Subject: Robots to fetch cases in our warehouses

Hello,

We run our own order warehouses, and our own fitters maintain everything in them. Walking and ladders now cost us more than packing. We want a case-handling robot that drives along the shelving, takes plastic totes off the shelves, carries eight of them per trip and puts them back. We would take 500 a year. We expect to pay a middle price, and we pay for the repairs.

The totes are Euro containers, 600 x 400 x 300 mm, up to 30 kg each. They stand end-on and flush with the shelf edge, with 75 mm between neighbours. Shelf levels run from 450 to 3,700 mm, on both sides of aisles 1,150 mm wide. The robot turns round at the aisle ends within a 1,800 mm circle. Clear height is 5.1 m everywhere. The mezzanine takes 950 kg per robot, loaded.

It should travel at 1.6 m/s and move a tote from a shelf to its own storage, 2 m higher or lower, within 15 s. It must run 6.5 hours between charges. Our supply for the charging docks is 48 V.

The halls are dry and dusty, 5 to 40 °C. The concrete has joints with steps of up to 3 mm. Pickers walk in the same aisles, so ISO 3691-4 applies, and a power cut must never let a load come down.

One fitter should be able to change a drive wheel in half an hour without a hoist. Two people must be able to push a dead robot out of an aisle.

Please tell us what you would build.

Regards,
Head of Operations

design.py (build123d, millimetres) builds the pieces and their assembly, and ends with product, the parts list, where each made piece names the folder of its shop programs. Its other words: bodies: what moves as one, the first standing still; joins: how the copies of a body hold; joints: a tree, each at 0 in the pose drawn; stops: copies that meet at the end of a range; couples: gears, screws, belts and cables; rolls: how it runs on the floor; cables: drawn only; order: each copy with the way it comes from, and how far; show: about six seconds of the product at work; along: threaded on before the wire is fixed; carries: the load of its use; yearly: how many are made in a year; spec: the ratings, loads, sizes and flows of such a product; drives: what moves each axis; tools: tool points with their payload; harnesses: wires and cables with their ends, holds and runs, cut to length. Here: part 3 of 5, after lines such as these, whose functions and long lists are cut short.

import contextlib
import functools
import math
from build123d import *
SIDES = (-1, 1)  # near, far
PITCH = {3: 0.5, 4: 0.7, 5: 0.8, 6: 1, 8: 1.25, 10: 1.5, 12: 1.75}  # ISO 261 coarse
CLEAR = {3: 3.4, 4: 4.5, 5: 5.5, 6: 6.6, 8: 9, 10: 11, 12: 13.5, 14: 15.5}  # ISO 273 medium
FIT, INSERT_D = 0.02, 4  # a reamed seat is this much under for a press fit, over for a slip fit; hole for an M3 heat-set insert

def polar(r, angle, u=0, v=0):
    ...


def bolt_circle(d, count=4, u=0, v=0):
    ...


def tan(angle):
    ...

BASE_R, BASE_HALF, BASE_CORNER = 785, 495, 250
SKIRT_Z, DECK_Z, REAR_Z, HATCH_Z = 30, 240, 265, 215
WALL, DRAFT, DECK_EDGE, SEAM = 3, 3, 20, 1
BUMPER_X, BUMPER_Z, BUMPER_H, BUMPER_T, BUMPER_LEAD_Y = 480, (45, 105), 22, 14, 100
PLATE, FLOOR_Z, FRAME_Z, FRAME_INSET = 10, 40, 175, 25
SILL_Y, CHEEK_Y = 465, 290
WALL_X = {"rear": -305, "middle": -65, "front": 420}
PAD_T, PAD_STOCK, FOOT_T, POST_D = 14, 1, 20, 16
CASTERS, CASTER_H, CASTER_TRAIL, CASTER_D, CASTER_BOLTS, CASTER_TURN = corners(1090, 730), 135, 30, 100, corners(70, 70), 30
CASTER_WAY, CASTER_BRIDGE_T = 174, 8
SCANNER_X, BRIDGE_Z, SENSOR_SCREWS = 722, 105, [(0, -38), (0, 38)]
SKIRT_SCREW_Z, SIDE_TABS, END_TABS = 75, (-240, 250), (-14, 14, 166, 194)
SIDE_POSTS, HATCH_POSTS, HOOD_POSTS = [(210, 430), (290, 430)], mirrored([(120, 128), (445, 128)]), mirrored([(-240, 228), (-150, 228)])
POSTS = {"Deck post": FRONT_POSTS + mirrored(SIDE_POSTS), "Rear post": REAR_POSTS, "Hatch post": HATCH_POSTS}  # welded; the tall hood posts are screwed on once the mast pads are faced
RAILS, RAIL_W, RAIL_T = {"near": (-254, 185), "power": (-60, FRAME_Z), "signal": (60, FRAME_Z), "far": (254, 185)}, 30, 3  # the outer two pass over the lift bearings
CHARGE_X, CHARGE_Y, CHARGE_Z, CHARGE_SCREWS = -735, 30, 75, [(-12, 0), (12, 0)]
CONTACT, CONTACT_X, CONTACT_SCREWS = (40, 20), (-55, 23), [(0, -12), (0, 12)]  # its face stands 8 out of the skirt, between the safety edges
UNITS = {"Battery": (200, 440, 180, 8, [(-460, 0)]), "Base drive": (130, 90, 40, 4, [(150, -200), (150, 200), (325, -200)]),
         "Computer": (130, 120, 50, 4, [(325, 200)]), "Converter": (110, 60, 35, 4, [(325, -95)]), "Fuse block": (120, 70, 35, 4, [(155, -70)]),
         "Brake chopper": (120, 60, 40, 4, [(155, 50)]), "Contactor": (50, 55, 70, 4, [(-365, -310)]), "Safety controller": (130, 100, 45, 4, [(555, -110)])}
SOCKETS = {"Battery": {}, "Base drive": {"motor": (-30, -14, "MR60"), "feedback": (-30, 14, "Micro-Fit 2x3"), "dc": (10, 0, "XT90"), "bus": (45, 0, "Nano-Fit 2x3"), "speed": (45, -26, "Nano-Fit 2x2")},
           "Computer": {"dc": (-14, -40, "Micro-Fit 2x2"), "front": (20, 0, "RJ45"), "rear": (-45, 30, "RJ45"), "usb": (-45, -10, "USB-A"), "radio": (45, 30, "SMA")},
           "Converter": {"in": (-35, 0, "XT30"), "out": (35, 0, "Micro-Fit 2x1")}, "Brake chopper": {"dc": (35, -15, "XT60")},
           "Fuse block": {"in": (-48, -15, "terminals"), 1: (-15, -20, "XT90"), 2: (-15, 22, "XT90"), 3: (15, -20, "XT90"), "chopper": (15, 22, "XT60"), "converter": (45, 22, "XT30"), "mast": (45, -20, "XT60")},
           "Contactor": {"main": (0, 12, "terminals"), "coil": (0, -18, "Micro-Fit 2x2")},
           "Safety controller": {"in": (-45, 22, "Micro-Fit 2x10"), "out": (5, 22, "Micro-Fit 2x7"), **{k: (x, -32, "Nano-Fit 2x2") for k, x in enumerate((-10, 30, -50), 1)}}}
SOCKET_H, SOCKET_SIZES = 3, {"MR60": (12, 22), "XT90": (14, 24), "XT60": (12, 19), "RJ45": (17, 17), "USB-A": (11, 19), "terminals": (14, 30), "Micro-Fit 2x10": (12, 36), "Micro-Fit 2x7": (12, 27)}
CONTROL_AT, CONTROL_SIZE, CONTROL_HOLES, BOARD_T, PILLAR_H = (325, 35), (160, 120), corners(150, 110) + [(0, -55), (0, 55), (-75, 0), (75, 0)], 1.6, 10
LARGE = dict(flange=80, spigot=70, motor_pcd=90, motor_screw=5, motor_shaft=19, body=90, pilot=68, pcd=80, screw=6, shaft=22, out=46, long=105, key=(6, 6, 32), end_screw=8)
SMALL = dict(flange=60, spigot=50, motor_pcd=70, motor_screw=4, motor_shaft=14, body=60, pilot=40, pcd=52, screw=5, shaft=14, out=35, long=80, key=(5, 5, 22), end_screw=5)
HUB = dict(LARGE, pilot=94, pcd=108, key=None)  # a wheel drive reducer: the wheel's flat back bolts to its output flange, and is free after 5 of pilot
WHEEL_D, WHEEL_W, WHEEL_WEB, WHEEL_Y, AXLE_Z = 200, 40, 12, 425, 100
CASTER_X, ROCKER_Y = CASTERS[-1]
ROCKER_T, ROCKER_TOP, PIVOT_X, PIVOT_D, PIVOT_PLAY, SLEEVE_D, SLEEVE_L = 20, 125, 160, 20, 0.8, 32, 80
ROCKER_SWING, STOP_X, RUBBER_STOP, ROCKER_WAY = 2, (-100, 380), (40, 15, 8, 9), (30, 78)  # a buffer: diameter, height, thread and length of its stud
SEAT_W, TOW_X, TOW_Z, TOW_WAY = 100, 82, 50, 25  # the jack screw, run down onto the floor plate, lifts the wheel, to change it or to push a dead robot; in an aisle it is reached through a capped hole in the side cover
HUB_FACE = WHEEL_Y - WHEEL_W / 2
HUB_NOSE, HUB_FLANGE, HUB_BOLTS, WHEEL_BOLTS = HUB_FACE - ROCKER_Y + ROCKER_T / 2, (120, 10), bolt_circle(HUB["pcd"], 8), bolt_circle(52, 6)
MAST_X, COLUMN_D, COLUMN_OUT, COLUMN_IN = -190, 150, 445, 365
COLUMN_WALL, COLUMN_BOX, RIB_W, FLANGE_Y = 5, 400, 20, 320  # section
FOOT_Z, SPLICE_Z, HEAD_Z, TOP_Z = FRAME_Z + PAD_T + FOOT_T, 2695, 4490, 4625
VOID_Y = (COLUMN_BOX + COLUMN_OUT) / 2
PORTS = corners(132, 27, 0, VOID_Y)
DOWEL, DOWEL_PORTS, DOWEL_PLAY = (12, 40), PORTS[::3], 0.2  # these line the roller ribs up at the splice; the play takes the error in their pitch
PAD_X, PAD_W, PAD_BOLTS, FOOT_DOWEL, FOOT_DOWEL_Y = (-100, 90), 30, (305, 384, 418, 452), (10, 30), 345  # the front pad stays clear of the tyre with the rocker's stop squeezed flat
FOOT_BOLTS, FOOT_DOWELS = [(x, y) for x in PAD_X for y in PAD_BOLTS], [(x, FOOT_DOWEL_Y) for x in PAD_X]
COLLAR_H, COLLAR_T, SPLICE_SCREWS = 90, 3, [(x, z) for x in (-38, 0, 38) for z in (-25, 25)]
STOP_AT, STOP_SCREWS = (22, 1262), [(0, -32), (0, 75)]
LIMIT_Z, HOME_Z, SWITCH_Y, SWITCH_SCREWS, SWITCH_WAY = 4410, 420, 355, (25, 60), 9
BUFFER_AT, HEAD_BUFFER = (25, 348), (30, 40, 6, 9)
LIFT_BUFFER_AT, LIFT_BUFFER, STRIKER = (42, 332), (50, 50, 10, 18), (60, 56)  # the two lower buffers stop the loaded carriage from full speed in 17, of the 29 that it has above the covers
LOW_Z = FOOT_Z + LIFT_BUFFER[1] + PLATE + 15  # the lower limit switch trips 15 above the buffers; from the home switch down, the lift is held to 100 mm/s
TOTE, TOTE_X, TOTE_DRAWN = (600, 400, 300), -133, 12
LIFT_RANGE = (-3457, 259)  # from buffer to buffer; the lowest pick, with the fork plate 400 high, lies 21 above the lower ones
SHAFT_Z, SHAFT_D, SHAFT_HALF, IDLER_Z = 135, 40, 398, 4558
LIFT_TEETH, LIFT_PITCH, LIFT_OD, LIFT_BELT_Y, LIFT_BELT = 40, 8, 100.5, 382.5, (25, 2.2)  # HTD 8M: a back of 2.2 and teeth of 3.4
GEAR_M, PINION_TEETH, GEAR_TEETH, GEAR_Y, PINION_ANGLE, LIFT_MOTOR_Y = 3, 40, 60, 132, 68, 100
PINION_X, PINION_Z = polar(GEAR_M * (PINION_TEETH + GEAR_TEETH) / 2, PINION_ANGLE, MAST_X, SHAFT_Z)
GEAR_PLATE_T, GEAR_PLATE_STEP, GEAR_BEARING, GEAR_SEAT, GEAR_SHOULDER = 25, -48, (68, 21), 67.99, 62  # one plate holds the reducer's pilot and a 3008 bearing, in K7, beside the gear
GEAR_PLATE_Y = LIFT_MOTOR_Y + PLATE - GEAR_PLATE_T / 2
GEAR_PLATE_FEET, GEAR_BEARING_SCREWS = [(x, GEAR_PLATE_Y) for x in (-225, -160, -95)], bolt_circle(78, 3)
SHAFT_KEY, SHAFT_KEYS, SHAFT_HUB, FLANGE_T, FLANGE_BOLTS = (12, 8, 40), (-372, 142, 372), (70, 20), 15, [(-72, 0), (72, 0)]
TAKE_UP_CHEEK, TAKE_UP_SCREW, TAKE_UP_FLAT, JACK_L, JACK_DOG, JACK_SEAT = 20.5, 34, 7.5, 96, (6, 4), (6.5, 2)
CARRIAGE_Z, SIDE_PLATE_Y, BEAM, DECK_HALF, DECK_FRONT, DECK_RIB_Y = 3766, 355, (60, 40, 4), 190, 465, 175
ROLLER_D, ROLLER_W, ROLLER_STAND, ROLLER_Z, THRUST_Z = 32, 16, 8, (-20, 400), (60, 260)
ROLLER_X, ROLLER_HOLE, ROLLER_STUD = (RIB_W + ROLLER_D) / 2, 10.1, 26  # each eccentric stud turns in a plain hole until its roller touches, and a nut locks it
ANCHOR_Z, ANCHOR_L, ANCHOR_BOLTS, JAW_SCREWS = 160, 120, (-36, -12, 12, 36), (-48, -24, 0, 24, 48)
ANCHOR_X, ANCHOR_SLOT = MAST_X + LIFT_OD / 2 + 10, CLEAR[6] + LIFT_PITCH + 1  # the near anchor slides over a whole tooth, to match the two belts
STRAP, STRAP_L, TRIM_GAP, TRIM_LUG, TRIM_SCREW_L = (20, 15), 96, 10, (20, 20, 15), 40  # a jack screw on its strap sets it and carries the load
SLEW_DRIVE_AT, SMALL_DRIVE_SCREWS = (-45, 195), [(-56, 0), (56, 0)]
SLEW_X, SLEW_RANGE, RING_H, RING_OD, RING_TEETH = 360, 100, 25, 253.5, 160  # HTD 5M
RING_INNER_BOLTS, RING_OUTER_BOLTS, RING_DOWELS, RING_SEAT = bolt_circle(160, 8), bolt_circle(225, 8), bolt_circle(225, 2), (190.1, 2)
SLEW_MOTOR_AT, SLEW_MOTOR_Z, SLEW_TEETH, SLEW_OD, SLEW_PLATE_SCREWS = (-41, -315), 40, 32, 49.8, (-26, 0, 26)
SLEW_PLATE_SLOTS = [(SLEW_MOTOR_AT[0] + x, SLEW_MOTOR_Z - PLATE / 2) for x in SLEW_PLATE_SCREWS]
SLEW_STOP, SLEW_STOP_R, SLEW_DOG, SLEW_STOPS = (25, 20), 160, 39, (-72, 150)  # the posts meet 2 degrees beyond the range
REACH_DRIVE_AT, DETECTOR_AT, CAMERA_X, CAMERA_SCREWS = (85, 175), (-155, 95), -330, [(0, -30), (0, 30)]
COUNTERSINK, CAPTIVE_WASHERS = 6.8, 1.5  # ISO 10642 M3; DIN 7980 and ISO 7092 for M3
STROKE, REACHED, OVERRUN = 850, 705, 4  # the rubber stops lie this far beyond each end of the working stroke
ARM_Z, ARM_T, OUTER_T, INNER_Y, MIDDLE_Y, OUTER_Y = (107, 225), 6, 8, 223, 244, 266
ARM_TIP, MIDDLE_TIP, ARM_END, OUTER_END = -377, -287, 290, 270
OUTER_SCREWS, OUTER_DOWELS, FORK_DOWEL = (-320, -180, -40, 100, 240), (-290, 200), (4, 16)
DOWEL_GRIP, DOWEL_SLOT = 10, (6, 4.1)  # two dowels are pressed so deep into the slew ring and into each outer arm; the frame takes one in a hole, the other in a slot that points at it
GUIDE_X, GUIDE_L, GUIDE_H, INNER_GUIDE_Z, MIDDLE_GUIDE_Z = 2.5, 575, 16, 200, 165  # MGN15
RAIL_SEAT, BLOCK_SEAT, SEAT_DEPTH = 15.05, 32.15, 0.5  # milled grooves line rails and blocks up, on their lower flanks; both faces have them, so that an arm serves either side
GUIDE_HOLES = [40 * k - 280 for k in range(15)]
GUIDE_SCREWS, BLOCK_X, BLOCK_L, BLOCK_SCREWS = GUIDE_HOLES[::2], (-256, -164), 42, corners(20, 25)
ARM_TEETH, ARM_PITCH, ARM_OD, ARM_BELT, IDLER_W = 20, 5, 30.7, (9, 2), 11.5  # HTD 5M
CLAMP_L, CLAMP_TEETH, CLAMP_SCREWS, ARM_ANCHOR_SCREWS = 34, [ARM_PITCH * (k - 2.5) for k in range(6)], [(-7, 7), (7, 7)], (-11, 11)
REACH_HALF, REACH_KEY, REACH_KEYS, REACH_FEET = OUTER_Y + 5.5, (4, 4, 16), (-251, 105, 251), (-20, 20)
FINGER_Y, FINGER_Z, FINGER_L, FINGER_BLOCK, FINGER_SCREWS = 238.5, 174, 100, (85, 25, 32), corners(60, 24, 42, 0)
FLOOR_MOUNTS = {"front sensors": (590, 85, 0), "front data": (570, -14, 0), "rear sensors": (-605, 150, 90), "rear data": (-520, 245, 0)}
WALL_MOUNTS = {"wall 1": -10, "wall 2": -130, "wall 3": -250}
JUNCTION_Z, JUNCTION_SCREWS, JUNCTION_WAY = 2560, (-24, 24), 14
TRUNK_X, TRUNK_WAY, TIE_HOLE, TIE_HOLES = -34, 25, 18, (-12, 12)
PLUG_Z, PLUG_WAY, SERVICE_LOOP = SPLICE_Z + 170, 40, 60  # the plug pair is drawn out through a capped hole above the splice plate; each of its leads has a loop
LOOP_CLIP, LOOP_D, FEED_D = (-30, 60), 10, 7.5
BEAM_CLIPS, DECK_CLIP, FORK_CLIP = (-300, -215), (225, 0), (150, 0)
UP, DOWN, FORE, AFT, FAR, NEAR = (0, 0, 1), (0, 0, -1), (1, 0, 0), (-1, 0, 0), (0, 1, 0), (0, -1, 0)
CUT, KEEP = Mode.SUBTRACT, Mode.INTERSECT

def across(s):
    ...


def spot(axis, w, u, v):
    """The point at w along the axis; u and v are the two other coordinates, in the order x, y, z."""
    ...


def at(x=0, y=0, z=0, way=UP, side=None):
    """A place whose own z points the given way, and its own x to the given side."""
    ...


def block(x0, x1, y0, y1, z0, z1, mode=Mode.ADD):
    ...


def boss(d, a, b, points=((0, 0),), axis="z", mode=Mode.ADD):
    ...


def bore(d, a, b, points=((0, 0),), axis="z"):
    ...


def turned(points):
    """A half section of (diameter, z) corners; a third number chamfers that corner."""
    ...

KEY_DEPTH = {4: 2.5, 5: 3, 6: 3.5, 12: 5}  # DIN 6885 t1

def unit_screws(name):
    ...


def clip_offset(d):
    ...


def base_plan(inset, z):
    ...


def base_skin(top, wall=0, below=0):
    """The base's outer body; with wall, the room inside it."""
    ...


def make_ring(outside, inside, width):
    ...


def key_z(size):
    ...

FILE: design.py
def make_roller_stud():
    top = ROLLER_STAND + ROLLER_W
    with BuildPart() as stud:
        boss(10, -ROLLER_STUD, 0)
        with BuildSketch(Plane.XY.offset(-ROLLER_STUD)):  # it is turned from the nut's side
            RegularPolygon(2.5, 6, major_radius=False)
        extrude(amount=5, mode=CUT)
        with BuildSketch():
            RegularPolygon(8, 6, major_radius=False)
        extrude(amount=ROLLER_STAND - 0.1)
        boss(12, 0, top)
        boss(16, top - 1.9, top)
    return stud.part


def make_roller():
    with BuildPart() as roller:
        boss(ROLLER_D, ROLLER_STAND, ROLLER_STAND + ROLLER_W)
        chamfer(roller.edges().filter_by(GeomType.CIRCLE), 1)
        bore(12.1, 0, 30)
        bore(16.2, ROLLER_STAND + ROLLER_W - 2, 30)
    return roller.part


def make_slew_inner_ring():
    with BuildPart() as ring:
        add(make_ring(190, 130, RING_H - 3))
        boss(200, 9.05, 15.95)
        bore(130, 0, RING_H)
        bore(6, 0, 14, RING_INNER_BOLTS)
    return ring.part


def make_slew_outer_ring():
    with BuildPart() as ring:  # toothed, and drawn plain at its tip circle
        boss(RING_OD, 3, RING_H)
        bore(190.1, 0, RING_H)
        bore(200.1, 9, 16)
        bore(6, RING_H - 14, RING_H, RING_OUTER_BOLTS)
        bore(FORK_DOWEL[0] - FIT, RING_H - DOWEL_GRIP - 2, RING_H, RING_DOWELS)
    return ring.part


def make_guide_rail():
    with BuildPart() as rail:  # MGN15
        block(-GUIDE_L / 2, GUIDE_L / 2, -7.5, 7.5, 0, 10)
        for s in SIDES:
            block(-GUIDE_L, GUIDE_L, s * 6, s * 8, 6, 8.5, CUT)
        bore(3.5, 0, 10, [(x, 0) for x in GUIDE_HOLES])
        bore(6, 5.5, 10, [(x, 0) for x in GUIDE_HOLES])
    return rail.part


def make_guide_block():
    with BuildPart() as runner:  # MGN15C
        block(-BLOCK_L / 2, BLOCK_L / 2, -16, 16, 4, GUIDE_H)
        block(-BLOCK_L / 2, BLOCK_L / 2, -7.55, 7.55, 0, 10.05, CUT)
        for s in SIDES:
            block(-BLOCK_L / 2, BLOCK_L / 2, s * 6.05, s * 8, 6.05, 8.45)
        bore(3, GUIDE_H - 4, GUIDE_H, BLOCK_SCREWS)
    return runner.part


def make_finger_motor():
    with BuildPart() as case:
        boss(15.9, -55, 0)
        bore(4.1, -8, 0)
        bore(10.1, -8, -3)
    return case.part


def make_finger_motor_shaft():
    with BuildPart() as shaft:
        boss(10, -7.95, -3.05)
        boss(3.98, -4, 8)
        block(-2, 2, 1.5, 2, 1, 8, CUT)
    return shaft.part

def make_unit(name, fins=False):
    """A boxed electric unit on a screwed flange; its sockets are in the lid."""
    length, width, height, screw, _ = UNITS[name]
    with BuildPart() as unit:
        block(-length / 2, length / 2, -width / 2, width / 2, 0, height)
        fillet(unit.edges().filter_by(Axis.Z), 3)
        block(-length / 2 - 3 * screw, length / 2 + 3 * screw, -width / 2, width / 2, 0, 3)
        bore(CLEAR[screw], 0, 3, unit_screws(name))
        for z in range(8, height - 6, 6) if fins else ():
            for s in SIDES:
                block(-length, length, s * (width / 2 - 4), s * width, z, z + 3, CUT)
        for x, y, kind in SOCKETS[name].values():
            along, wide = SOCKET_SIZES.get(kind, (12, 12))
            block(x - along / 2, x + along / 2, y - wide / 2, y + wide / 2, height, height + SOCKET_H)
    return unit.part


def make_small_drive():
    with BuildPart() as drive:  # its sockets are in the two end faces
        block(-50, 50, -25, 25, 0, 30)
        fillet(drive.edges().filter_by(Axis.X).group_by(Axis.Z)[-1], 4)
        block(-62, 62, -8, 8, 0, 3)
        bore(CLEAR[4], 0, 3, SMALL_DRIVE_SCREWS)
    return drive.part


def make_scanner():
    with BuildPart() as scanner:
        block(-30, 30, -30, 30, 0, 45)
        fillet(scanner.edges().filter_by(Axis.Z), 6)
        revolve(turned([(0, 45), (56, 45), (50, 80, 3), (0, 80)]), Axis.Z)
        block(-12, 12, -45, 45, 0, 3)
        bore(CLEAR[4], 0, 3, SENSOR_SCREWS)
    return scanner.part


def make_floor_camera():
    with BuildPart() as camera:
        block(-25, 25, -25, 25, 0, 35)
        boss(30, -18, 0)
        block(-12, 12, -45, 45, 0, 3)
        bore(CLEAR[4], 0, 3, SENSOR_SCREWS)
    return camera.part


def make_fork_camera():
    with BuildPart() as camera:
        block(-14, 14, -45, 45, 0, 26)
        fillet(camera.edges().filter_by(Axis.X), 4)
        boss(16, -17, -14, [(y, 13) for y in (-28, 0, 28)], "x")
        bore(4, 0, 12, CAMERA_SCREWS)
    return camera.part


def make_limit_switch():
    """On the column's flange at z = 0, with its nose through it; x runs along the column."""
    with BuildPart() as switch:
        block(-12, 68, -28, 28, 0, 20)
        fillet(switch.edges().filter_by(Axis.Z), 3)
        boss(12, -18, 0)
        bore(CLEAR[4], 0, 20, [(x, 0) for x in SWITCH_SCREWS])
        bore(8, 3, 20, [(x, 0) for x in SWITCH_SCREWS])
    return switch.part


def make_junction_box():
    with BuildPart() as box:
        block(-18, 18, -35, 35, 0, 26)
        fillet(box.edges().filter_by(Axis.Z), 4)
        bore(CLEAR[4], 0, 26, [(0, y) for y in JUNCTION_SCREWS])
        bore(8, 5, 26, [(0, y) for y in JUNCTION_SCREWS])
    return box.part


def make_panel_device(thread, depth, head):
    """A button, lamp or sensor whose threaded body passes the panel at z = 0; head is its outline above."""
    with BuildPart() as device:
        revolve(turned([(0, -depth), (thread, -depth), (thread, 0), *head, (0, head[-1][1])]), Axis.Z)
    return device.part


def make_isolator():
    with BuildPart() as switch:
        add(make_panel_device(22, 40, [(36, 0), (36, 6, 1)]))
        block(-16, 16, -4, 4, 6, 18)
    return switch.part


def make_bumper(z):
    lean = (z - SKIRT_Z) * tan(DRAFT)
    with BuildPart() as edge:
        extrude(base_plan(lean - BUMPER_T, z - BUMPER_H / 2), BUMPER_H)
        fillet(edge.edges().filter_by(Plane.XY), 7)
        block(-900, BUMPER_X, -600, 600, 0, 300, CUT)
        add(base_skin(DECK_Z), mode=CUT)
    return edge.part


def make_tote():
    length, width, height = TOTE
    with BuildPart() as tote:  # Euro container 600 x 400
        with BuildSketch():
            RectangleRounded(length - 30, width - 30, 14)
        extrude(amount=height, taper=-1)
        for z in (height - 8, height - 36):
            with BuildSketch(Plane.XY.offset(z)):
                RectangleRounded(length, width, 20)
            extrude(amount=8)
        for x in (-240, -120, 120, 240):
            block(x - 2, x + 2, 1 - width / 2, width / 2 - 1, height - 30, height - 4)
        with BuildSketch(Plane.XY.offset(4)):
            RectangleRounded(length - 35, width - 35, 12)
        extrude(amount=height, taper=-1, mode=CUT)
        with BuildSketch(Plane.YZ):
            with Locations((0, height - 65)):
                SlotOverall(115, 34)
        extrude(amount=length, both=True, mode=CUT)
    return tote.part


# ---------------------------------------------------------------- bill of pieces
STEEL, C45, ALUMINIUM = "mild steel S235", "steel C45", "aluminium 6061-T6"
WHITE, WHITE_ABS, GREY, BLACK, BLACK_PLASTIC, ZINC = "#e4e8ea paint", "#f2f3f3 plastic", "#55595e paint", "#16181a paint", "#16181a plastic", "zinc steel"
PIECES, PLACES, BODIES, JOINS, JOINTS, COUPLES, STOPS, DRIVES, CORDS = {}, {}, {"base": []}, [], [], [], [], [], []
BENCH = [[]]  # the steps of the robot, and of each group that is being built aside


def made(material, finish, *names):
    for name in names:
        PIECES[name] = {"folder": name.lower().replace(" ", "_").replace("-", "_"), "material": material, "finish": finish}


def bought(name, sold_as, grams, finish="steel", material="steel", **more):
    PIECES[name] = {"bought": sold_as, "grams": grams, "finish": finish, "material": material, **more}


def thread(d, a, b, points=((0, 0),), axis="z", male=False, pitch=None):
    return [{"male": male, "d": d, "pitch": pitch or PITCH[d], "from": spot(axis, a, *p), "to": spot(axis, b, *p)} for p in points]


made("ABS", WHITE_ABS, "Front cover", "Rear cover", "Near side cover", "Far side cover", "Hatch", "Lift hood", "Head cover", "Fork nose")
made("aluminium 5052-H32", "#f2f3f3 paint", "Near fork panel", "Far fork panel")
made("ABS", BLACK_PLASTIC, "Gear guard")
made(STEEL, GREY, "Floor plate", "Sill", "Cross wall", "Front wall", "Middle wall", "Bearing cheek", "Mast pad", "Pivot lug", "Caster bridge", "Sensor bridge",
     "Side tab", "End tab", "Deck post", "Rear post", "Hatch post", "Rocker", "Caster seat")
made(STEEL, ZINC, "Cable rail", "Mast foot", "Splice plate", "Thrust bracket", "Slew motor plate", "Slew stop", "Finger", "Lift motor plate", "Hood post", "Anchor strap")
made(STEEL, WHITE, "Splice collar", "Cross member", "Tray rib")
made(STEEL, BLACK, "Near carriage side", "Far carriage side", "Carriage beam", "Carriage deck", "Carriage rib", "Head beam", "Take-up cheek", "Head post", "Head cleat", "Anchor lug", "Buffer striker")
made("steel DC01", WHITE, "Tray")
made("steel DC01", ZINC, "Trough wall")
made(C45, "blackened steel", "Pivot pin", "Take-up pin", "Lift gear", "Lift pinion", "Reach gear", "Reach pinion", "Finger shaft")
made(C45, "steel", "Lift shaft", "Reach shaft")
made("phosphor bronze", "bronze", "Pivot sleeve")
made("brass C360", "nickel", "Charge contact")
made("acetal (POM)", BLACK_PLASTIC, "Contact block", "Arm fender")
made("aluminium 6063-T6", WHITE, "Near lower column", "Far lower column", "Near upper column", "Far upper column")
made(ALUMINIUM, "aluminium", "Lift anchor", "Lift jaw", "Fork post", "Belt clamp", "Belt anchor", "Reach motor plate")
made(ALUMINIUM, BLACK, "Fork frame", "Outer arm", "Middle arm", "Inner arm", "Push bar", "Finger block")
made("aluminium 5052-H32", BLACK, "Bulkhead", "Switch panel")
made("aluminium 5052-H32", "#fafafa paint", "Stop plate")
made("stainless steel 304", "#33363a paint", "Fork plate")
made("FR4", "green plastic", "Control board", "Fork board")

for name, sold_as, grams in (("Wheel servo", "servo motor 80 mm 48 V 1 kW 3.2 Nm 3000 rpm, 24 V spring brake 1.4 Nm, safety-rated absolute encoder", (2900, 1100)),
                             ("Lift servo", "servo motor 80 mm 48 V 1 kW 3.2 Nm 3000 rpm, 24 V spring brake 4 Nm, safety-rated absolute encoder", (2900, 1100)),
                             ("Slew servo", "servo motor 60 mm 48 V 200 W 0.64 Nm 3000 rpm, 24 V spring brake, absolute encoder", (1050, 350)),
                             ("Reach servo", "servo motor 60 mm 48 V 400 W 1.27 Nm 3000 rpm, 24 V spring brake 1.3 Nm, absolute encoder", (1350, 400))):
    bought(f"{name} stator", sold_as, grams[0], BLACK, "aluminium")
    bought(f"{name} rotor", sold_as, grams[1])
REDUCERS = {"Wheel reducer": (HUB, 16), "Lift reducer": (LARGE, 20), "Slew reducer": (SMALL, 20), "Reach reducer": (SMALL, 10)}
for name, (size, ratio) in REDUCERS.items():
    if size is HUB:
        sold_as, grams = f"planetary wheel drive reducer {size['body']} mm {ratio}:1, sealed, flange output on taper roller bearings for 650 kg and 350 Nm of tilt", (3300, 200, 1200)
        mounting, output = thread(size["screw"], -HUB_NOSE, -HUB_NOSE - HUB_FLANGE[1], HUB_BOLTS), thread(6, 0, -14, WHEEL_BOLTS)
    else:
        sold_as, grams = f"planetary reducer {size['body']} mm {ratio}:1, sealed", (2700, 200, 900) if size is LARGE else (750, 90, 260)
        mounting, output = thread(size["screw"], 0, -14, bolt_circle(size["pcd"])), thread(size["end_screw"], size["out"], size["out"] - 18)
    bought(f"{name} case", sold_as, grams[0], "aluminium", threads=mounting + thread(size["motor_screw"], -size["long"], 12 - size["long"], bolt_circle(size["motor_pcd"])))
    bought(f"{name} input", sold_as, grams[1])
    bought(f"{name} output", sold_as, grams[2], threads=output)
bought("Drive wheel", "drive wheel 200 x 40, polyurethane on cast iron, 500 kg", 4400, "#8a3b1e plastic", "cast iron")
bought("Caster plate", "swivel castor 100 mm polyurethane, 400 kg", 650, ZINC, threads=thread(8, CASTER_H, CASTER_H - 12, CASTER_BOLTS))
bought("Caster fork", "swivel castor 100 mm polyurethane, 400 kg", 900, ZINC)
bought("Caster wheel", "swivel castor 100 mm polyurethane, 400 kg", 1100, "#8a3b1e plastic")
bought("Flange bearing housing", "flange ball bearing UCFL208", 950, "#2f5d50 paint", "cast iron")
bought("Flange bearing insert", "flange ball bearing UCFL208", 640, threads=thread(8, 26.5, 20, [(0, 43)], "y"))
bought("Gear bearing outer", "double-row angular contact ball bearing 3008-2RS 40 x 68 x 21", 160)
bought("Gear bearing inner", "double-row angular contact ball bearing 3008-2RS 40 x 68 x 21", 100)
bought("Reach bearing outer", "flanged ball bearing F6901-2RS 12 x 24 x 6", 8)
bought("Reach bearing inner", "flanged ball bearing F6901-2RS 12 x 24 x 6", 4)
for name, standard in {"Pin clip": "DIN6799 12", "Push pad": "FOOT 10x3", "Fork dowel": "ISO2338 {}x{}".format(*FORK_DOWEL), "Foot dowel": "ISO2338 {}x{}".format(*FOOT_DOWEL), "Splice dowel": "ISO2338 {}x{}".format(*DOWEL), "Insert": "INSERT M3x3",
                       "Washer M5": "ISO7089 M5", "Lock nut M5": "ISO7040 M5", "Lock nut M14": "ISO7040 M14", "Nut M6": "ISO4032 M6", "Nut M8": "ISO4032 M8", "Nut M10": "ISO4032 M10"}.items():
    PIECES[name] = {"bought": standard}
for length in (10, 12):
    bought(f"Washer screw M3x{length}", f"socket cap screw M3 x {length} with captive spring and plain washers", 1, threads=thread(3, 0, CAPTIVE_WASHERS - length, male=True))
for key in (SHAFT_KEY, LARGE["key"], SMALL["key"], REACH_KEY):
    bought(f"Key {key[0]}", "parallel key DIN 6885 A {} x {} x {}".format(*key), round(0.0075 * math.prod(key)))
bought("Jack screw M8x100", "hexagon set screw with dog point DIN 561 M8 x 100", 35, ZINC, threads=thread(8, 0, -JACK_L, male=True))
bought("Large washer", "large washer ISO 7094 8", 13, ZINC)
bought("Contact washer", "conical spring washer DIN 6796 8", 3, ZINC)
bought("Shaft washer", "large washer ISO 7093 5", 1.4, ZINC)
for name, (d, height, stud, length), grams in (("Rubber stop", RUBBER_STOP, 45), ("Lift buffer", LIFT_BUFFER, 160), ("Head buffer", HEAD_BUFFER, 45)):
    bought(name, f"rubber buffer {d} x {height}, 55 Shore A, with M{stud} stud", grams, "black rubber", "rubber", threads=thread(stud, 0, -length, male=True))
bought("Lift pulley", "toothed pulley HTD 8M 40 teeth, bore 40 with keyway", 1800, "blackened steel", threads=thread(8, SHAFT_HUB[0] / 2, SHAFT_D / 2, [(0, -25)], "y"))
bought("Lift idler", "toothed idler HTD 8M 40 teeth on two sealed ball bearings, bore 20", 1400, "blackened steel")
bought("Lift idler sleeve", "toothed idler HTD 8M 40 teeth on two sealed ball bearings, bore 20", 200)
bought("Lift belt", "toothed belt HTD 8M 25 wide, polyurethane with steel cords, open length of 9.2 m", 1500, "black rubber", "rubber")
bought("Slew pulley", f"toothed pulley HTD 5M {SLEW_TEETH} teeth, bore 14 with keyway", 90, "aluminium", "aluminium", threads=thread(4, 24, 7, axis="y"))
bought("Slew belt", "toothed belt HTD 1520-5M-15, polyurethane with steel cords", 90, "black rubber", "rubber")
bought("Reach pulley", "toothed pulley HTD 5M 20 teeth, bore 12 with keyway", 30, "aluminium", "aluminium", threads=thread(4, 12, 6, [(0, -11)], "y"))
bought("Arm idler", "toothed idler HTD 5M 20 teeth on two ball bearings, bore 5", 20, "aluminium", "aluminium")
bought("Arm idler sleeve", "toothed idler HTD 5M 20 teeth on two ball bearings, bore 5", 6)
bought("Reach belt", "toothed belt HTD 1175-5M-9, polyurethane with steel cords", 42, "black rubber", "rubber")
bought("Doubling belt", "toothed belt HTD 1140-5M-9, polyurethane with steel cords", 40, "black rubber", "rubber")
bought("Roller stud", "track roller 32 mm, polymer tyre, sealed bearing, M10 stud 1 mm eccentric with hexagon socket", 45, threads=thread(10, -9, -ROLLER_STUD, male=True))
bought("Roller", "track roller 32 mm, polymer tyre, sealed bearing, M10 stud 1 mm eccentric with hexagon socket", 50, "#e8e2cf plastic")
bought("Slew inner ring", f"four-point slewing bearing 130 x 254 x 25, sealed, outer ring with {RING_TEETH} HTD 5M teeth", 2500, "blackened steel", threads=thread(6, 0, 14, RING_INNER_BOLTS))
bought("Slew outer ring", f"four-point slewing bearing 130 x 254 x 25, sealed, outer ring with {RING_TEETH} HTD 5M teeth", 3400, "blackened steel", threads=thread(6, RING_H, RING_H - 14, RING_OUTER_BOLTS))
bought("Guide rail", "linear guide MGN15, rail 575 with two MGN15C blocks", 610)
bought("Guide block", "linear guide MGN15, rail 575 with two MGN15C blocks", 59, threads=thread(3, GUIDE_H, GUIDE_H - 4, BLOCK_SCREWS))
bought("Finger motor", "planetary gear motor 16 mm 24 V 3 W 0.5 Nm 35 rpm with encoder", 48)
bought("Finger motor shaft", "planetary gear motor 16 mm 24 V 3 W 0.5 Nm 35 rpm with encoder", 4)
bought("Finger pin", "spring pin ISO 8752 2.5 x 22", 0.5, material="spring steel")
bought("Battery", "LiFePO4 battery pack 48 V 42 Ah, 100 A (200 A for 10 s), with BMS protection and thermistor on isolated CAN, 100 A fuse, 5 A fused control outlet and a 30 A charge port that the BMS switches", 23000, "#23406b paint")
bought("Base drive", "servo drive 48 V 30 A, 75 A peak, with safe brake output and, isolated from its power side, CANopen, two-channel safe torque off, quick-stop input and safe encoder output", 600, "#d9822b paint", "aluminium")
bought("Small drive", "servo drive 48 V 10 A, 30 A peak, with brake output and, isolated from its power side, CANopen, two-channel safe torque off and quick-stop input", 220, "#e6e6e6 paint", "aluminium")
bought("Computer", "fanless computer 24 V 25 W with Wi-Fi, CAN and two Ethernet ports", 1100, GREY, "aluminium")
bought("Converter", "DC-DC converter 48 V to 24 V 150 W, fused input", 400, "aluminium", "aluminium")
bought("Fuse block", "fuse block 58 V 100 A with negative bus and a separate control way, blade fuses 3 x 30 A, 15 A and 10 A", 280, BLACK_PLASTIC, "PBT-GF30")
bought("Brake chopper", "brake chopper 56 V with braking resistor", 420, "aluminium", "aluminium")
bought("Contactor", "DC contactor 48 V 100 A, 24 V coil with suppressor, mirror contact and precharge resistor", 350, BLACK_PLASTIC, "PBT-GF30")
bought("Safety controller", "safety controller 24 V 6 W, PL e, 16 inputs, 2 test outputs, 10 safe outputs with off-delay, speed and direction monitors for 3 encoders, CANopen", 520, "#e3c21a plastic", "PC")
bought("Scanner", "safety laser scanner 24 V 4 W, 270 degrees, 4 m protective field, 4 monitoring cases on two complementary input pairs, OSSD pair, PL d, Ethernet", 250, BLACK_PLASTIC, "PC")
bought("Floor camera", "code-reading camera with ring light, USB", 150, BLACK, "aluminium")
bought("Fork camera", "code-reading positioning camera 24 V 3 W with its own decoder, CANopen", 110, BLACK, "aluminium", threads=thread(4, 0, 12, CAMERA_SCREWS))
bought("Limit switch", "inductive limit switch 24 V, two-wire, normally closed, 12 mm nose, 4 mm range", 110, BLACK_PLASTIC, "PBT-GF30")
bought("Junction box", "junction box with spring terminals and M17 socket", 70, "#dfe3e5 plastic", "PC")
bought("Stop button", "emergency stop button 22 mm, two normally closed contacts, short body", 40, "#c0281e plastic", "PA6", threads=thread(22, 0, -12, male=True, pitch=1))
bought("Push button", "push button 22 mm 24 V, stainless", 30, "stainless steel", threads=thread(22, 0, -12, male=True, pitch=1))
bought("Isolator", "rotary isolator switch 60 V 10 A, 22 mm mount", 90, BLACK_PLASTIC, "PA6", threads=thread(22, 0, -12, male=True, pitch=1))
bought("Button nut", "panel nut M22 x 1", 4, BLACK_PLASTIC, "PA6", threads=thread(22, 0, 4, pitch=1))
bought("Status lamp", "LED status lamp 24 V 1 W, M10 stem", 25, "#b9bdb8 plastic", "PC", threads=thread(10, 0, -10, male=True, pitch=1))
bought("Aerial", "Wi-Fi stub antenna, M10 stem", 20, "#44484a plastic", "ABS", threads=thread(10, 0, -10, male=True, pitch=1))
bought("Tote detector", "photoelectric sensor 24 V, M10 barrel", 20, threads=thread(10, 0, -20, male=True, pitch=1))
bought("Stem nut", "panel nut M10 x 1", 2, ZINC, threads=thread(10, 0, 3, pitch=1))
bought("Lower bumper", "rubber safety edge 22 x 14, normally closed, self-adhesive, 1270 long", 420, "black rubber", "rubber")
bought("Upper bumper", "rubber safety edge 22 x 14, normally closed, self-adhesive, 1260 long", 420, "black rubber", "rubber")
bought("Pillar", "hexagon pillar M3 x 10, male and female", 2, "brass", "brass", threads=thread(3, 0, -6, male=True) + thread(3, PILLAR_H, 3))
bought("Cable clip", f"P-clip {FEED_D} mm", 2, BLACK_PLASTIC, "PA6")
bought("Finger clip", "P-clip 4 mm", 1, BLACK_PLASTIC, "PA6")
bought("Loop clip", f"P-clip {LOOP_D} mm", 3, BLACK_PLASTIC, "PA6")
bought("Tie mount", "self-adhesive cable tie mount 16 x 16", 0.6, BLACK_PLASTIC, "PA6")
bought("Cable bush", "push-in cable grommet 9 mm", 0.4, "black rubber", "rubber")
bought("Foot bush", "push-in cable grommet 25 mm", 5, "black rubber", "rubber")
bought("Hole cap", f"push-in blind grommet {PLUG_WAY} mm", 5, "black rubber", "rubber")
bought("Jack cap", f"push-in blind grommet {TOW_WAY} mm", 2, "black rubber", "rubber")
bought("Junction bush", "rubber cable sleeve 14 x 11 x 18", 1, "black rubber", "rubber")
bought("Tote", "Euro container 600 x 400 x 300", 2300, "#6f7c88 plastic", "PP", prop=True)


# ---------------------------------------------------------------- assembly, in its order
def place(piece, body, *places):
    first = len(PLACES.setdefault(piece, []))
    PLACES[piece] += places
    names = [f"{piece}-{first + k + 1}" for k in range(len(places))]
    BODIES.setdefault(body, []).extend(names)
    return names


def way_in(way, travel):
    return {"from": [round(v, 4) for v in way], "travel": travel} if way else {}


def step(names, way=None, travel=100):
    BENCH[-1].append({"put": names, **way_in(way, travel)})
    return names


def put(piece, body, where, way=None, travel=100):
    return step(place(piece, body, where), way, travel)[0]


def weld(piece, body, where, to, way=UP, travel=400):
    name = put(piece, body, where, way, travel)
    JOINS.extend([name, other, "weld"] for other in to)  # MAG fillet welds
    return name


def thread_on(piece, body, where):
    names = place(piece, body, where)
    BENCH[-1].append({"put": names, "in_place": "threaded"})
    return names[0]


@contextlib.contextmanager
def group(name, way=None, travel=100, path=None):
    BENCH.append([])
    yield
    steps = BENCH.pop()
    BENCH[-1] += [{"group": name, "steps": steps}, {"put": ["@" + name], **({"path": path} if path else way_in(way, travel))}]


def heading(where, way=UP):
    return tuple((where * Pos(*way)).position - where.position)


def point(where, *local):
    return [round(v, 3) for v in (where * Pos(*(local or (0, 0, 0)))).position]


def fasten(standard, body, *places):
    """Screws whose heads bear at these places. All that go into metal, but for those of the covers, are set with medium threadlocker."""
    kind, size = standard.rsplit(" ", 1)
    piece = {"ISO4762": "Cap screw", "ISO7380": "Button screw", "ISO10642": "Countersunk screw", "ISO4026": "Set screw"}.get(kind, kind) + " " + size
    PIECES.setdefault(piece, {"bought": standard})
    return step(place(piece, body, *places), heading(places[0]), float(size.split("x")[1]) + 2)


def screws(standard, body, frame, way, w, points):
    axis = "xyz"[[abs(v) for v in way].index(1)]
    return fasten(standard, body, *[frame * at(*spot(axis, w, *p), way) for p in points])


def set_screw(d, length, body, frame, shaft, z):
    return screws(f"ISO4026 M{d}x{length}", body, frame, FAR, shaft / 2 + length, [(0, z)])


def put_key(key, body, frame, shaft, z):
    return put(f"Key {key[0]}", body, frame * Pos(shaft / 2 - KEY_DEPTH[key[0]], 0, z), heading(frame, FORE), 20)


def joint(name, on, where, axis, kind="hinge", moves=None, **more):
    JOINTS.append({"name": name, "type": kind, "on": on, "moves": moves or name, "at": point(where), "axis": axis, **more})


def couple(follows, drive, between, **more):
    COUPLES.append({"follows": follows, "drive": drive, "between": between, **more})


def belt_feed(pulley_body, slide, moved, teeth, pitch, clamp, rim):
    CORDS.append({"d": 1, "finish": "black rubber", "through": [[moved, clamp], [pulley_body, rim]]})
    COUPLES.append({"follows": pulley_body, "drive": slide, "ratio": -360 / (teeth * pitch), "cable": True})


def gearmotor(name, servo, frame, fixed, output, turn=0):
    """A servo on its reducer; the reducer's output face is the frame's origin."""
    reducer, rotor_body = f"{name.split()[-1].title()} reducer", f"{name} rotor"
    size, ratio = REDUCERS[reducer]
    shaft, flange = frame * Rot(0, 0, turn), frame * Pos(0, 0, -size["long"])
    _, sun, carrier = step(place(f"{reducer} case", fixed, frame) + place(f"{reducer} input", rotor_body, frame) + place(f"{reducer} output", output, shaft))
    if size["key"]:
        put_key(size["key"], output, shaft, size["shaft"], key_z(size))
    MOTORS[name] = step(place(f"{servo} stator", fixed, flange) + place(f"{servo} rotor", rotor_body, flange), heading(frame, DOWN), 40)
    screws(f"ISO4762 M{size['motor_screw']}x16", fixed, flange, DOWN, -8, bolt_circle(size["motor_pcd"]))
    joint(rotor_body, fixed, frame, [abs(round(v)) for v in heading(frame)])
    couple(rotor_body, output, [sun, carrier], ratio=ratio, unit=True)


def panel_device(piece, body, where, wall, nut):
    name = put(piece, body, where, heading(where), 50)
    put(nut, body, where * at(0, 0, -wall, DOWN), heading(where, DOWN), 45 if nut == "Button nut" else 25)
    return name


def put_board(piece, body, frame, holes):
    step(place("Pillar", body, *[frame * Pos(*p) for p in holes]), heading(frame), 20)
    put(piece, body, frame * Pos(0, 0, PILLAR_H), heading(frame), 150)
    screws("ISO4762 M3x6", body, frame, UP, PILLAR_H + BOARD_T, holes)


def put_clip(piece, d, body, where):
    name = put(piece, body, where, heading(where), 20)
    screws("ISO7380 M4x6", body, where, UP, 1.5, [(0, clip_offset(d))])
    return {"by": name, "at": point(where, 0, 0, d / 2 + 1), "along": [round(v) for v in heading(where, FORE)]}


def put_mount(name, on, where, body="base"):
    MOUNTS[name] = put("Tie mount", body, where, heading(where), 12), where
    JOINS.append([MOUNTS[name][0], on, "glue"])


def put_inserts(cover, frame, points):
    for name in step(place("Insert", "base", *[frame * Pos(*p) for p in points]), heading(frame), 10):
        JOINS.append([name, cover, "press"])  # knurled, and melted in


def press_in(piece, body, into, way, travel, *places):
    JOINS.extend([name, into, "press"] for name in step(place(piece, body, *places), way, travel))


def fit_jack_screw(name, body, tip, nut_z):
    with group(name, UP, 90):
        fasten("Jack screw M8x100", body, tip * Pos(0, 0, JACK_L + JACK_DOG[1]))
        put("Nut M8", body, Pos(tip.position.X, tip.position.Y, nut_z), DOWN)


def sided(s):
    """Turns a piece that is drawn for the far side over, to serve on side s."""
    return Rot(0 if s > 0 else 180, 0, 0)


def in_xz(angle):
    return polar(1, angle)[0], 0, polar(1, angle)[1]


HERE, FLOOR, CARRIAGE, HEAD = Location(), Pos(0, 0, FLOOR_Z), Pos(0, 0, CARRIAGE_Z), Pos(MAST_X, 0, HEAD_Z)
FORK = CARRIAGE * Pos(SLEW_X, 0, RING_H)
MIDDLE, INNER = FORK * Pos(-REACHED / 2, 0, 0), FORK * Pos(-REACHED, 0, 0)
SIDE = {-1: "near", 1: "far"}
MOTORS, CLIPS, MOUNTS, LUGS, PADS, ROLLING = {}, {}, {}, {}, {}, []


def build_frame():
    floor = put("Floor plate", "base", Pos(0, 0, FLOOR_Z - PLATE))
    walls = [weld(piece, "base", Pos(WALL_X[end], 0, 0), [floor]) for piece, end in (("Cross wall", "rear"), ("Front wall", "front"))]
    middle = weld("Middle wall", "base", Pos(WALL_X["middle"], 0, 0), [floor])
    for s in SIDES:
        for lug in SIDES:
            weld("Pivot lug", "base", Pos(PIVOT_X, s * ROCKER_Y + lug * (SLEEVE_L + PLATE) / 2, AXLE_Z), [floor, walls[1]])
        cheek = weld("Bearing cheek", "base", Pos(MAST_X, s * CHEEK_Y, 0), [floor, walls[0], middle])
        sill = weld("Sill", "base", Pos(0, s * SILL_Y, 0), [floor, *walls])
        for x in PAD_X:
            PADS[x, s] = weld("Mast pad", "base", Pos(MAST_X + x, 0, FRAME_Z) * Rot(0, 0, 90 - s * 90), [sill, cheek if x > 0 else walls[0]])
        for x in SIDE_TABS:
            weld("Side tab", "base", Pos(x, s * BASE_HALF, 0) * Rot(0, 0, s * 90), [sill])
    for angle in END_TABS:
        weld("End tab", "base", Rot(0, 0, angle) * Pos(BASE_R, 0, 0), [floor])
    for where in CASTER_PLACES[:2]:
        weld("Caster bridge", "base", where, [floor])
    for where in SENSOR_PLACES.values():
        weld("Sensor bridge", "base", where * Pos(0, 0, -BRIDGE_Z), [floor])
    for piece, points in POSTS.items():
        for p in points:
            weld(piece, "base", FLOOR * Pos(*p, -PLATE), [floor])


def fit_hood_posts():
    step(place("Hood post", "base", *[FLOOR * at(*p, side=FAR) for p in HOOD_POSTS]), UP, 400)
    screws("ISO7380 M8x20", "base", FLOOR, DOWN, -PLATE, HOOD_POSTS)


CASTER_PLACES = [Pos(x, y) * Rot(0, 0, math.copysign(CASTER_TURN, y) if x < 0 else 0) for x, y in CASTERS]
SENSOR_PLACES = {"front": at(SCANNER_X, 0, BRIDGE_Z), "rear": at(-SCANNER_X, 0, BRIDGE_Z, side=AFT), "floor": at(0, 0, BRIDGE_Z, side=FAR)}


def fit_casters():
    for k, (p, bridge) in enumerate(zip(CASTERS, CASTER_PLACES), 1):
        swivel, wheel, axle = f"caster {k} swivel", f"caster {k} wheel", Pos(*p) * at(-CASTER_TRAIL, 0, CASTER_D / 2, FAR)
        body, seat = ("base", CASTER_BRIDGE_T) if p[0] < 0 else (f"{SIDE[math.copysign(1, p[1])]} rocker", PLATE)
        *_, tyre = step(place("Caster plate", body, bridge) + place("Caster fork", swivel, Pos(*p)) + place("Caster wheel", wheel, axle), DOWN, 145)
        screws("ISO4762 M8x20", body, bridge, UP, CASTER_H + seat, CASTER_BOLTS)
        joint(swivel, body, Pos(*p, CASTER_H), UP)
        joint(wheel, swivel, axle, FAR)
        ROLLING.append([wheel, tyre])


def wheel_motor(s):
    return at(0, s * HUB_FACE, AXLE_Z, across(s), UP)


def fit_wheel_module(s):
    rocker, wheel, out, inward = f"{SIDE[s]} rocker", f"{SIDE[s]} wheel", across(s), across(-s)
    hub, pivot = wheel_motor(s), at(PIVOT_X, s * ROCKER_Y, AXLE_Z, out)
    joint(rocker, "base", pivot, FAR, range=[-ROCKER_SWING, ROCKER_SWING])  # it tilts only where the floor is uneven
    joint(wheel, rocker, hub, FAR)
    buffers = step(place("Rubber stop", "base", *[FLOOR * Pos(x, s * ROCKER_Y, 0) for x in STOP_X]), UP, 20)
    with group(f"{wheel} module", path=[[0, 0, 20], [42, 0, 0], [0, 0, 350]]):
        arm = put("Rocker", rocker, Pos(0, s * ROCKER_Y, 0))
        weld("Caster seat", rocker, Pos(CASTER_X, s * ROCKER_Y, CASTER_H), [arm], DOWN)
        press_in("Pivot sleeve", rocker, arm, inward, 100, pivot)
        fit_jack_screw(f"{wheel}'s jack screw", rocker, Pos(TOW_X, s * ROCKER_Y, TOW_Z), ROCKER_TOP)
        with group(f"{wheel} gearmotor", inward):
            gearmotor(wheel, "Wheel servo", hub, rocker, wheel, s * 90)
        screws("ISO4762 M6x30", rocker, hub, UP, ROCKER_T - HUB_NOSE, HUB_BOLTS)
    pin = pivot * at(way=DOWN)
    put("Pivot pin", "base", pin, out, 170)
    put("Pin clip", "base", pin * Pos(0, 0, SLEEVE_L / 2 + PLATE + PIVOT_PLAY), AFT, 25)
    rim = at(0, s * WHEEL_Y, AXLE_Z, out)
    tyre = place("Drive wheel", wheel, rim)
    BENCH[-1].append({"put": tyre, "path": [[0, s * 6.5, 0], [22, 0, 30], [0, 0, 250]]})  # it is changed the same way, with only the side cover off
    screws("ISO4762 M6x25", wheel, rim, UP, WHEEL_WEB - WHEEL_W / 2, WHEEL_BOLTS)
    ROLLING.append([wheel, *tyre])
    STOPS.extend({"joint": rocker, "at": way * ROCKER_SWING, "between": [arm, buffer]} for way, buffer in zip(SIDES, buffers))
    DRIVES.append({"joint": wheel, "by": MOTORS[wheel], "rated": 48, "peak": 140, "speed": 1030, "brake": True})  # it ramps at 0.5 m/s2, and at 0.8 in a quick stop


def fit_lift_drive():
    shaft = lambda y, way=FAR: at(MAST_X, y, SHAFT_Z, way, in_xz(PINION_ANGLE))
    flange = lambda s: at(MAST_X, s * (CHEEK_Y - PLATE / 2), SHAFT_Z, across(-s))
    joint("lift shaft", "base", shaft(0), FAR)
    with group("lift shaft", UP, 400):
        put("Lift shaft", "lift shaft", shaft(0))
        with group("lift motor plate", FAR, 320):
            plate = put("Lift motor plate", "base", Pos(PINION_X, GEAR_PLATE_Y, PINION_Z))
            face = at(MAST_X, GEAR_PLATE_Y - GEAR_PLATE_T / 2, SHAFT_Z, NEAR)
            seat = face * Pos(0, 0, -GEAR_BEARING[1])
            ring, _ = step(place("Gear bearing outer", "base", seat) + place("Gear bearing inner", "lift shaft", seat), NEAR, 30)
            JOINS.append([ring, plate, "press"])  # its inner ring is set on the shaft with retaining compound
            step(place("Shaft washer", "base", *[face * Pos(*p) for p in GEAR_BEARING_SCREWS]), NEAR, 10)
            screws("ISO7380 M5x10", "base", face, UP, 1.2, GEAR_BEARING_SCREWS)
        put_key(SHAFT_KEY, "lift shaft", shaft(0), SHAFT_D, SHAFT_KEYS[1])
        gear = put("Lift gear", "lift shaft", shaft(GEAR_Y), FAR, 300)
        set_screw(8, 12, "lift shaft", shaft(GEAR_Y), SHAFT_D, 22.5)
        for s in SIDES:
            step(place("Flange bearing housing", "base", flange(s)) + place("Flange bearing insert", "lift shaft", flange(s)), across(s), 170)
            set_screw(8, 8, "lift shaft", flange(s), SHAFT_D, 43)
            put_key(SHAFT_KEY, "lift shaft", shaft(0), SHAFT_D, SHAFT_KEYS[1 + s])
            put("Lift pulley", "lift shaft", shaft(s * LIFT_BELT_Y, across(s)), across(s), 60)
            set_screw(8, 12, "lift shaft", shaft(s * LIFT_BELT_Y, across(s)), SHAFT_D, -25)
    screws("ISO7380 M8x20", "base", FLOOR, DOWN, -PLATE, GEAR_PLATE_FEET)
    for s in SIDES:
        screws("ISO4762 M14x45", "base", flange(s), UP, FLANGE_T, FLANGE_BOLTS)
        for p in FLANGE_BOLTS:  # down beside the shaft, and along under the mast pad
            nut = flange(s) * at(*p, -PLATE, DOWN)
            BENCH[-1].append({"put": place("Lock nut M14", "base", nut), "path": [[0, s * 24, 0], [(MAST_X - nut.position.X) / 3, 0, 0], [0, 0, 260]]})
    mesh = PINION_ANGLE + 180 / PINION_TEETH
    joint("lift pinion", "base", LIFT_MOTOR, FAR)
    with group("lift gearmotor", path=[[0, -48, 0], [0, 0, 200]]):
        gearmotor("lift", "Lift servo", LIFT_MOTOR, "base", "lift pinion", 90 - mesh)
    screws("ISO4762 M6x20", "base", LIFT_MOTOR, UP, PLATE, bolt_circle(LARGE["pcd"]))
    pinion = put("Lift pinion", "lift pinion", at(PINION_X, GEAR_Y, PINION_Z, NEAR, in_xz(mesh)), FAR, 50)
    put("Large washer", "lift pinion", LIFT_MOTOR * Pos(0, 0, LARGE["out"]), FAR, 20)
    fasten("ISO4762 M8x16", "lift pinion", LIFT_MOTOR * Pos(0, 0, LARGE["out"] + 3))
    strand = (MAST_X + (LIFT_OD + LIFT_BELT[1]) / 2, -LIFT_BELT_Y)
    belt_feed("lift shaft", "lift", "carriage", LIFT_TEETH, LIFT_PITCH, (*strand, CARRIAGE_Z + ANCHOR_Z), (*strand, SHAFT_Z))
    couple("lift pinion", "lift shaft", [pinion, gear], ratio=-GEAR_TEETH / PINION_TEETH)
    DRIVES.append({"joint": "lift", "by": MOTORS["lift"], "rated": 1700, "peak": 4500, "speed": 500, "brake": True})


LIFT_MOTOR = at(PINION_X, LIFT_MOTOR_Y, PINION_Z, FAR, UP)

def fit_electrics():
    for name, (*_, screw, points) in UNITS.items():
        for p in points:
            put(name, "base", FLOOR * Pos(*p), UP, 350)
            screws(f"ISO4762 M{screw}x12", "base", FLOOR * Pos(*p), UP, 3, unit_screws(name))
    put_board("Control board", "base", FLOOR * Pos(*CONTROL_AT), CONTROL_HOLES)
    with group("charge contacts", AFT):
        put("Contact block", "base", FLOOR * Pos(CHARGE_X, 0, 0))
        for s in SIDES:
            contact = Pos(CHARGE_X, s * CHARGE_Y, CHARGE_Z)
            put("Charge contact", "base", contact, UP)
            screws("ISO4762 M5x35", "base", contact, UP, CONTACT[1] / 2, CONTACT_SCREWS)
            put("Contact washer", "base", contact * at(CONTACT_X[1], way=FORE), FORE, 20)
            LUGS[s], = screws("ISO4762 M8x16", "base", contact, FORE, CONTACT_X[1] + 2, [(0, 0)])
    screws("ISO7380 M6x25", "base", Pos(CHARGE_X, 0, 0), DOWN, FLOOR_Z - PLATE, CHARGE_SCREWS)
    for name, where in SENSOR_PLACES.items():
        put("Floor camera" if name == "floor" else "Scanner", "base", where, UP, 300)
        screws("ISO4762 M4x8", "base", where, UP, 3, SENSOR_SCREWS)
    for y, z in RAILS.values():
        put("Cable rail", "base", Pos(0, y, z), FORE, 800)
        screws("ISO7380 M5x10", "base", Pos(0, y, 0), UP, z + RAIL_T, [(WALL_X["rear"], 0), (WALL_X["front"], 0)])
    for name, (x, y, turn) in FLOOR_MOUNTS.items():
        put_mount(name, "Floor plate-1", FLOOR * Pos(x, y, 0) * Rot(0, 0, turn))
    for name, y in WALL_MOUNTS.items():
        put_mount(name, "Cross wall-1", at(WALL_X["rear"] - PLATE / 2, y, FRAME_Z - 17, AFT))
    put_mount("battery", "Battery-1", at(-360, -205, 205, FORE))
    put_mount("aerial", "Front wall-1", at(WALL_X["front"] + PLATE / 2, 310, FRAME_Z - 12, FORE))
    put_mount("near speed", "Base drive-3", FLOOR * Pos(*UNITS["Base drive"][4][2], UNITS["Base drive"][2]) * Pos(-8, -30, 0))
    put_mount("far speed", "Front wall-1", at(WALL_X["front"] + PLATE / 2, 40, FRAME_Z - 17, FORE))
    put_mount("panel", "Caster bridge-1", Pos(*CASTERS[0], CASTER_H + CASTER_BRIDGE_T))


def limit_switch_place(s, z):
    return at(MAST_X - COLUMN_D / 2, s * SWITCH_Y, z, AFT, DOWN if z == HOME_Z else UP)


def switch_heights(s):
    return LOW_Z if s < 0 else HOME_Z, LIMIT_Z


def stop_place(s):
    return at(MAST_X + STOP_AT[0], s * (COLUMN_OUT + 2), STOP_AT[1], across(s))


JUNCTION = at(MAST_X + COLUMN_D / 2, -VOID_Y, JUNCTION_Z, FORE)


def fit_column(s):
    name, out, mine = SIDE[s].title(), across(s), lambda points: [(x, s * y) for x, y in points]
    mast, splice = Pos(MAST_X, 0, 0), Pos(MAST_X, s * COLUMN_OUT, SPLICE_Z)
    for x, y in mine(FOOT_DOWELS):
        press_in("Foot dowel", "base", PADS[x, s], UP, 40, mast * Pos(x, y, FRAME_Z))
    with group(f"{SIDE[s]} column", UP, 300):
        put(f"{name} lower column", "base", Pos(MAST_X, 0, FOOT_Z))
        with group(f"{SIDE[s]} foot", DOWN):
            foot = put("Mast foot", "base", Pos(MAST_X, 0, FOOT_Z - FOOT_T / 2) * sided(s))
            press_in("Foot bush", "base", foot, UP, 30, mast * Pos(TRUNK_X, s * VOID_Y, FOOT_Z))
        screws("ISO4762 M10x45", "base", mast, DOWN, FOOT_Z - FOOT_T, mine(PORTS))
        put("Splice plate", "base", splice * Pos(0, -s * (COLUMN_WALL + PLATE / 2), 0), UP, 150)
        put("Splice collar", "base", splice * sided(s), out)
        screws("ISO7380 M8x20", "base", splice, out, s * COLLAR_T, [p for p in SPLICE_SCREWS if p[1] < 0])
        press_in("Splice dowel", "base", f"{name} lower column-1", UP, 80, *[mast * Pos(*p, SPLICE_Z - DOWEL[1] / 2) for p in mine(DOWEL_PORTS)])
        put(f"{name} upper column", "base", Pos(MAST_X, 0, SPLICE_Z), UP, 150)
        screws("ISO7380 M8x20", "base", splice, out, s * COLLAR_T, [p for p in SPLICE_SCREWS if p[1] > 0])
        press_in("Hole cap", "base", f"{name} upper column-1", across(-s), 90, mast * at(TRUNK_X, s * COLUMN_BOX, PLUG_Z, across(-s)))
    screws("ISO4762 M12x35", "base", mast, UP, FOOT_Z, mine(FOOT_BOLTS))
    for z in switch_heights(s):
        put("Limit switch", "base", limit_switch_place(s, z), AFT, 30)
        screws("ISO4762 M4x12", "base", limit_switch_place(s, z), UP, 3, [(x, 0) for x in SWITCH_SCREWS])
        press_in("Cable bush", "base", f"{name} {'upper' if z > SPLICE_Z else 'lower'} column-1", AFT, 10, at(MAST_X - COLUMN_D / 2, s * VOID_Y, z, AFT))  # its retaining lip isn't drawn
    if s < 0:
        press_in("Junction bush", "base", "Near lower column-1", FORE, 25, JUNCTION * at(way=DOWN))
    put("Lift buffer", "base", mast * Pos(*mine([LIFT_BUFFER_AT])[0], FOOT_Z), UP, 20)


def fit_roller(name, where, wall):
    step(place("Roller stud", "carriage", where) + place("Roller", name, where), heading(where), 30)
    put("Nut M10", "carriage", where * at(0, 0, -wall, DOWN), heading(where, DOWN), 25)
    joint(name, "carriage", where, [abs(round(v)) for v in heading(where)])


SLEW_MOTOR = CARRIAGE * at(*SLEW_MOTOR_AT, SLEW_MOTOR_Z, DOWN, AFT)
SLEW_DRIVE = CARRIAGE * at(SLEW_DRIVE_AT[0], -SIDE_PLATE_Y - PLATE / 2, SLEW_DRIVE_AT[1], NEAR, UP)
ANCHOR_TRIM = CARRIAGE * Pos(ANCHOR_X, PLATE / 2 - SIDE_PLATE_Y, ANCHOR_Z)


def build_carriage():
    joint("lift", "base", CARRIAGE * Pos(MAST_X, 0, 0), UP, "slide", "carriage", range=LIFT_RANGE, after={"reach": -REACHED})
    beam = put("Carriage beam", "carriage", CARRIAGE * Pos(BEAM[0] / 2, 0, -BEAM[1] / 2))
    deck = weld("Carriage deck", "carriage", CARRIAGE, [beam], FORE)
    for s in SIDES:
        weld("Carriage rib", "carriage", CARRIAGE * Pos(0, s * DECK_RIB_Y, 0), [beam, deck], DOWN)
        plate = weld(f"{SIDE[s].title()} carriage side", "carriage", CARRIAGE * Pos(0, s * SIDE_PLATE_Y, 0), [beam], across(s))
        weld("Buffer striker", "carriage", CARRIAGE * Pos(MAST_X + LIFT_BUFFER_AT[0], s * LIFT_BUFFER_AT[1], -BEAM[1]), [plate], DOWN)
    weld("Anchor lug", "carriage", ANCHOR_TRIM * Pos(0, 0, STRAP_L / 2 + TRIM_GAP), ["Near carriage side-1"], FAR, 100)
    for s in SIDES:
        inner, outer = s * (SIDE_PLATE_Y - PLATE / 2), s * (SIDE_PLATE_Y + PLATE / 2)
        for level, z, thrust in zip(("lower", "upper"), ROLLER_Z, THRUST_Z):
            for way, end in zip(SIDES, ("rear", "front")):
                fit_roller(f"{SIDE[s]} {level} {end} roller", CARRIAGE * at(MAST_X + way * ROLLER_X, outer, z, across(s)), PLATE)
            bracket = CARRIAGE * Pos(MAST_X + 23.5, inner, thrust) * sided(s)
            with group(f"{SIDE[s]} {level} thrust roller", across(-s), 40):
                put("Thrust bracket", "carriage", bracket)
                fit_roller(f"{SIDE[s]} {level} thrust roller", bracket * at(-7.5, -1, 0, AFT), 15)
            screws("ISO4762 M6x25", "carriage", bracket, NEAR, -14, [(0, -28), (0, 28)])
    joint("slew pulley", "carriage", SLEW_MOTOR, UP)
    with group("slew gearmotor", UP, 450):
        gearmotor("slew", "Slew servo", SLEW_MOTOR, "carriage", "slew pulley")
        put("Slew motor plate", "carriage", CARRIAGE * Pos(*SLEW_MOTOR_AT, SLEW_MOTOR_Z), DOWN, 50)
        screws("ISO4762 M5x20", "carriage", SLEW_MOTOR, UP, PLATE, bolt_circle(SMALL["pcd"]))
        pulley = SLEW_MOTOR * Pos(0, 0, SLEW_MOTOR_Z - RING_H / 2)
        put("Slew pulley", "slew pulley", pulley, DOWN, 70)
        set_screw(4, 16, "slew pulley", pulley, SMALL["shaft"], 0)
    washers = [CARRIAGE * at(x, -SIDE_PLATE_Y - PLATE / 2, z, NEAR) for x, z in SLEW_PLATE_SLOTS]
    step(place("Washer M5", "carriage", *washers), NEAR, 10)
    fasten("ISO4762 M5x16", "carriage", *[where * Pos(0, 0, 1) for where in washers])
    ring = CARRIAGE * Pos(SLEW_X, 0, 0)
    with group("slewing bearing", UP):
        _, outer_ring = step(place("Slew inner ring", "carriage", ring) + place("Slew outer ring", "fork", ring))
        press_in("Fork dowel", "fork", outer_ring, UP, 20, *[ring * Pos(*p, RING_H - DOWEL_GRIP) for p in RING_DOWELS])
    screws("ISO4762 M6x20", "carriage", ring, DOWN, -PLATE, RING_INNER_BOLTS)
    belt = thread_on("Slew belt", "carriage", ring * at(0, 0, RING_H / 2, side=(SLEW_MOTOR_AT[0] - SLEW_X, SLEW_MOTOR_AT[1], 0)))
    couple("slew pulley", "slew", ["Slew pulley-1", "Slew outer ring-1"], belt=belt)
    DRIVES.append({"joint": "slew", "by": MOTORS["slew"], "rated": 55, "peak": 80, "speed": 90, "brake": True})  # the current is limited to what the belt's teeth bear
    put("Small drive", "carriage", SLEW_DRIVE, NEAR, 40)
    screws("ISO4762 M4x12", "carriage", SLEW_DRIVE, UP, 3, SMALL_DRIVE_SCREWS)
    CLIPS["loop"] = put_clip("Loop clip", LOOP_D, "carriage", CARRIAGE * at(LOOP_CLIP[0], -SIDE_PLATE_Y - PLATE / 2, LOOP_CLIP[1], NEAR, UP))
    for k, y in enumerate(BEAM_CLIPS, 1):
        CLIPS[f"beam {k}"] = put_clip("Cable clip", FEED_D, "carriage", CARRIAGE * at(BEAM[0], y, -24, FORE))
    CLIPS["deck"] = put_clip("Cable clip", FEED_D, "carriage", CARRIAGE * at(*DECK_CLIP, -PLATE, DOWN, AFT))
    posts = [polar(SLEW_STOP_R, a) for a in SLEW_STOPS]
    step(place("Slew stop", "carriage", *[ring * Pos(*p, RING_SEAT[1]) for p in posts]), UP, 30)
    screws("ISO4762 M8x20", "carriage", ring, DOWN, -PLATE, posts)


def fit_guide(s, frame, body, y, z, block_frame, block_body):
    seat = s * (y + ARM_T / 2 - SEAT_DEPTH)
    rail = frame * at(GUIDE_X, seat, z, across(s))
    *_, runner = step(place("Guide rail", body, rail) + place("Guide block", block_body, *[block_frame * at(x, seat, z, across(s)) for x in BLOCK_X]), across(s), 40)
    screws("ISO4762 M3x10", body, rail, UP, 5.5, [(x, 0) for x in GUIDE_SCREWS])
    BENCH[-1][-1]["aside"] = {runner: [-BLOCK_L / 2, 0, 0]}


def fit_idler(name, body, where, wall, screw):
    """where is on the arm's face, and looks away from it."""
    middle = where * Pos(0, 0, IDLER_W / 2)
    _, idler = step(place("Arm idler sleeve", body, middle) + place("Arm idler", name, middle), heading(where), 20)
    fasten(screw, body, where * Pos(0, 0, IDLER_W))
    put("Washer M5", body, where * at(0, 0, -wall, DOWN), heading(where, DOWN), 15)
    put("Lock nut M5", body, where * at(0, 0, -wall - 1, DOWN), heading(where, DOWN), 15)
    joint(name, body, middle, FAR)
    return idler


def press_bearing(plate, seat):
    ring, _ = step(place("Reach bearing outer", "fork", seat) + place("Reach bearing inner", "reach shaft", seat), heading(seat), 20)
    JOINS.append([ring, plate, "press"])  # a light press up to its flange, with retaining compound


def fit_clamp(s, body, where):
    where *= Rot(0, 0, 0 if s > 0 else 180)
    put("Belt clamp", body, where, across(s), 20)
    screws("ISO7380 M4x16", body, where, NEAR, -ARM_T, CLAMP_SCREWS)


def finger_place(s):
    return INNER * at(ARM_TIP, s * FINGER_Y, FINGER_Z, AFT, across(-s))
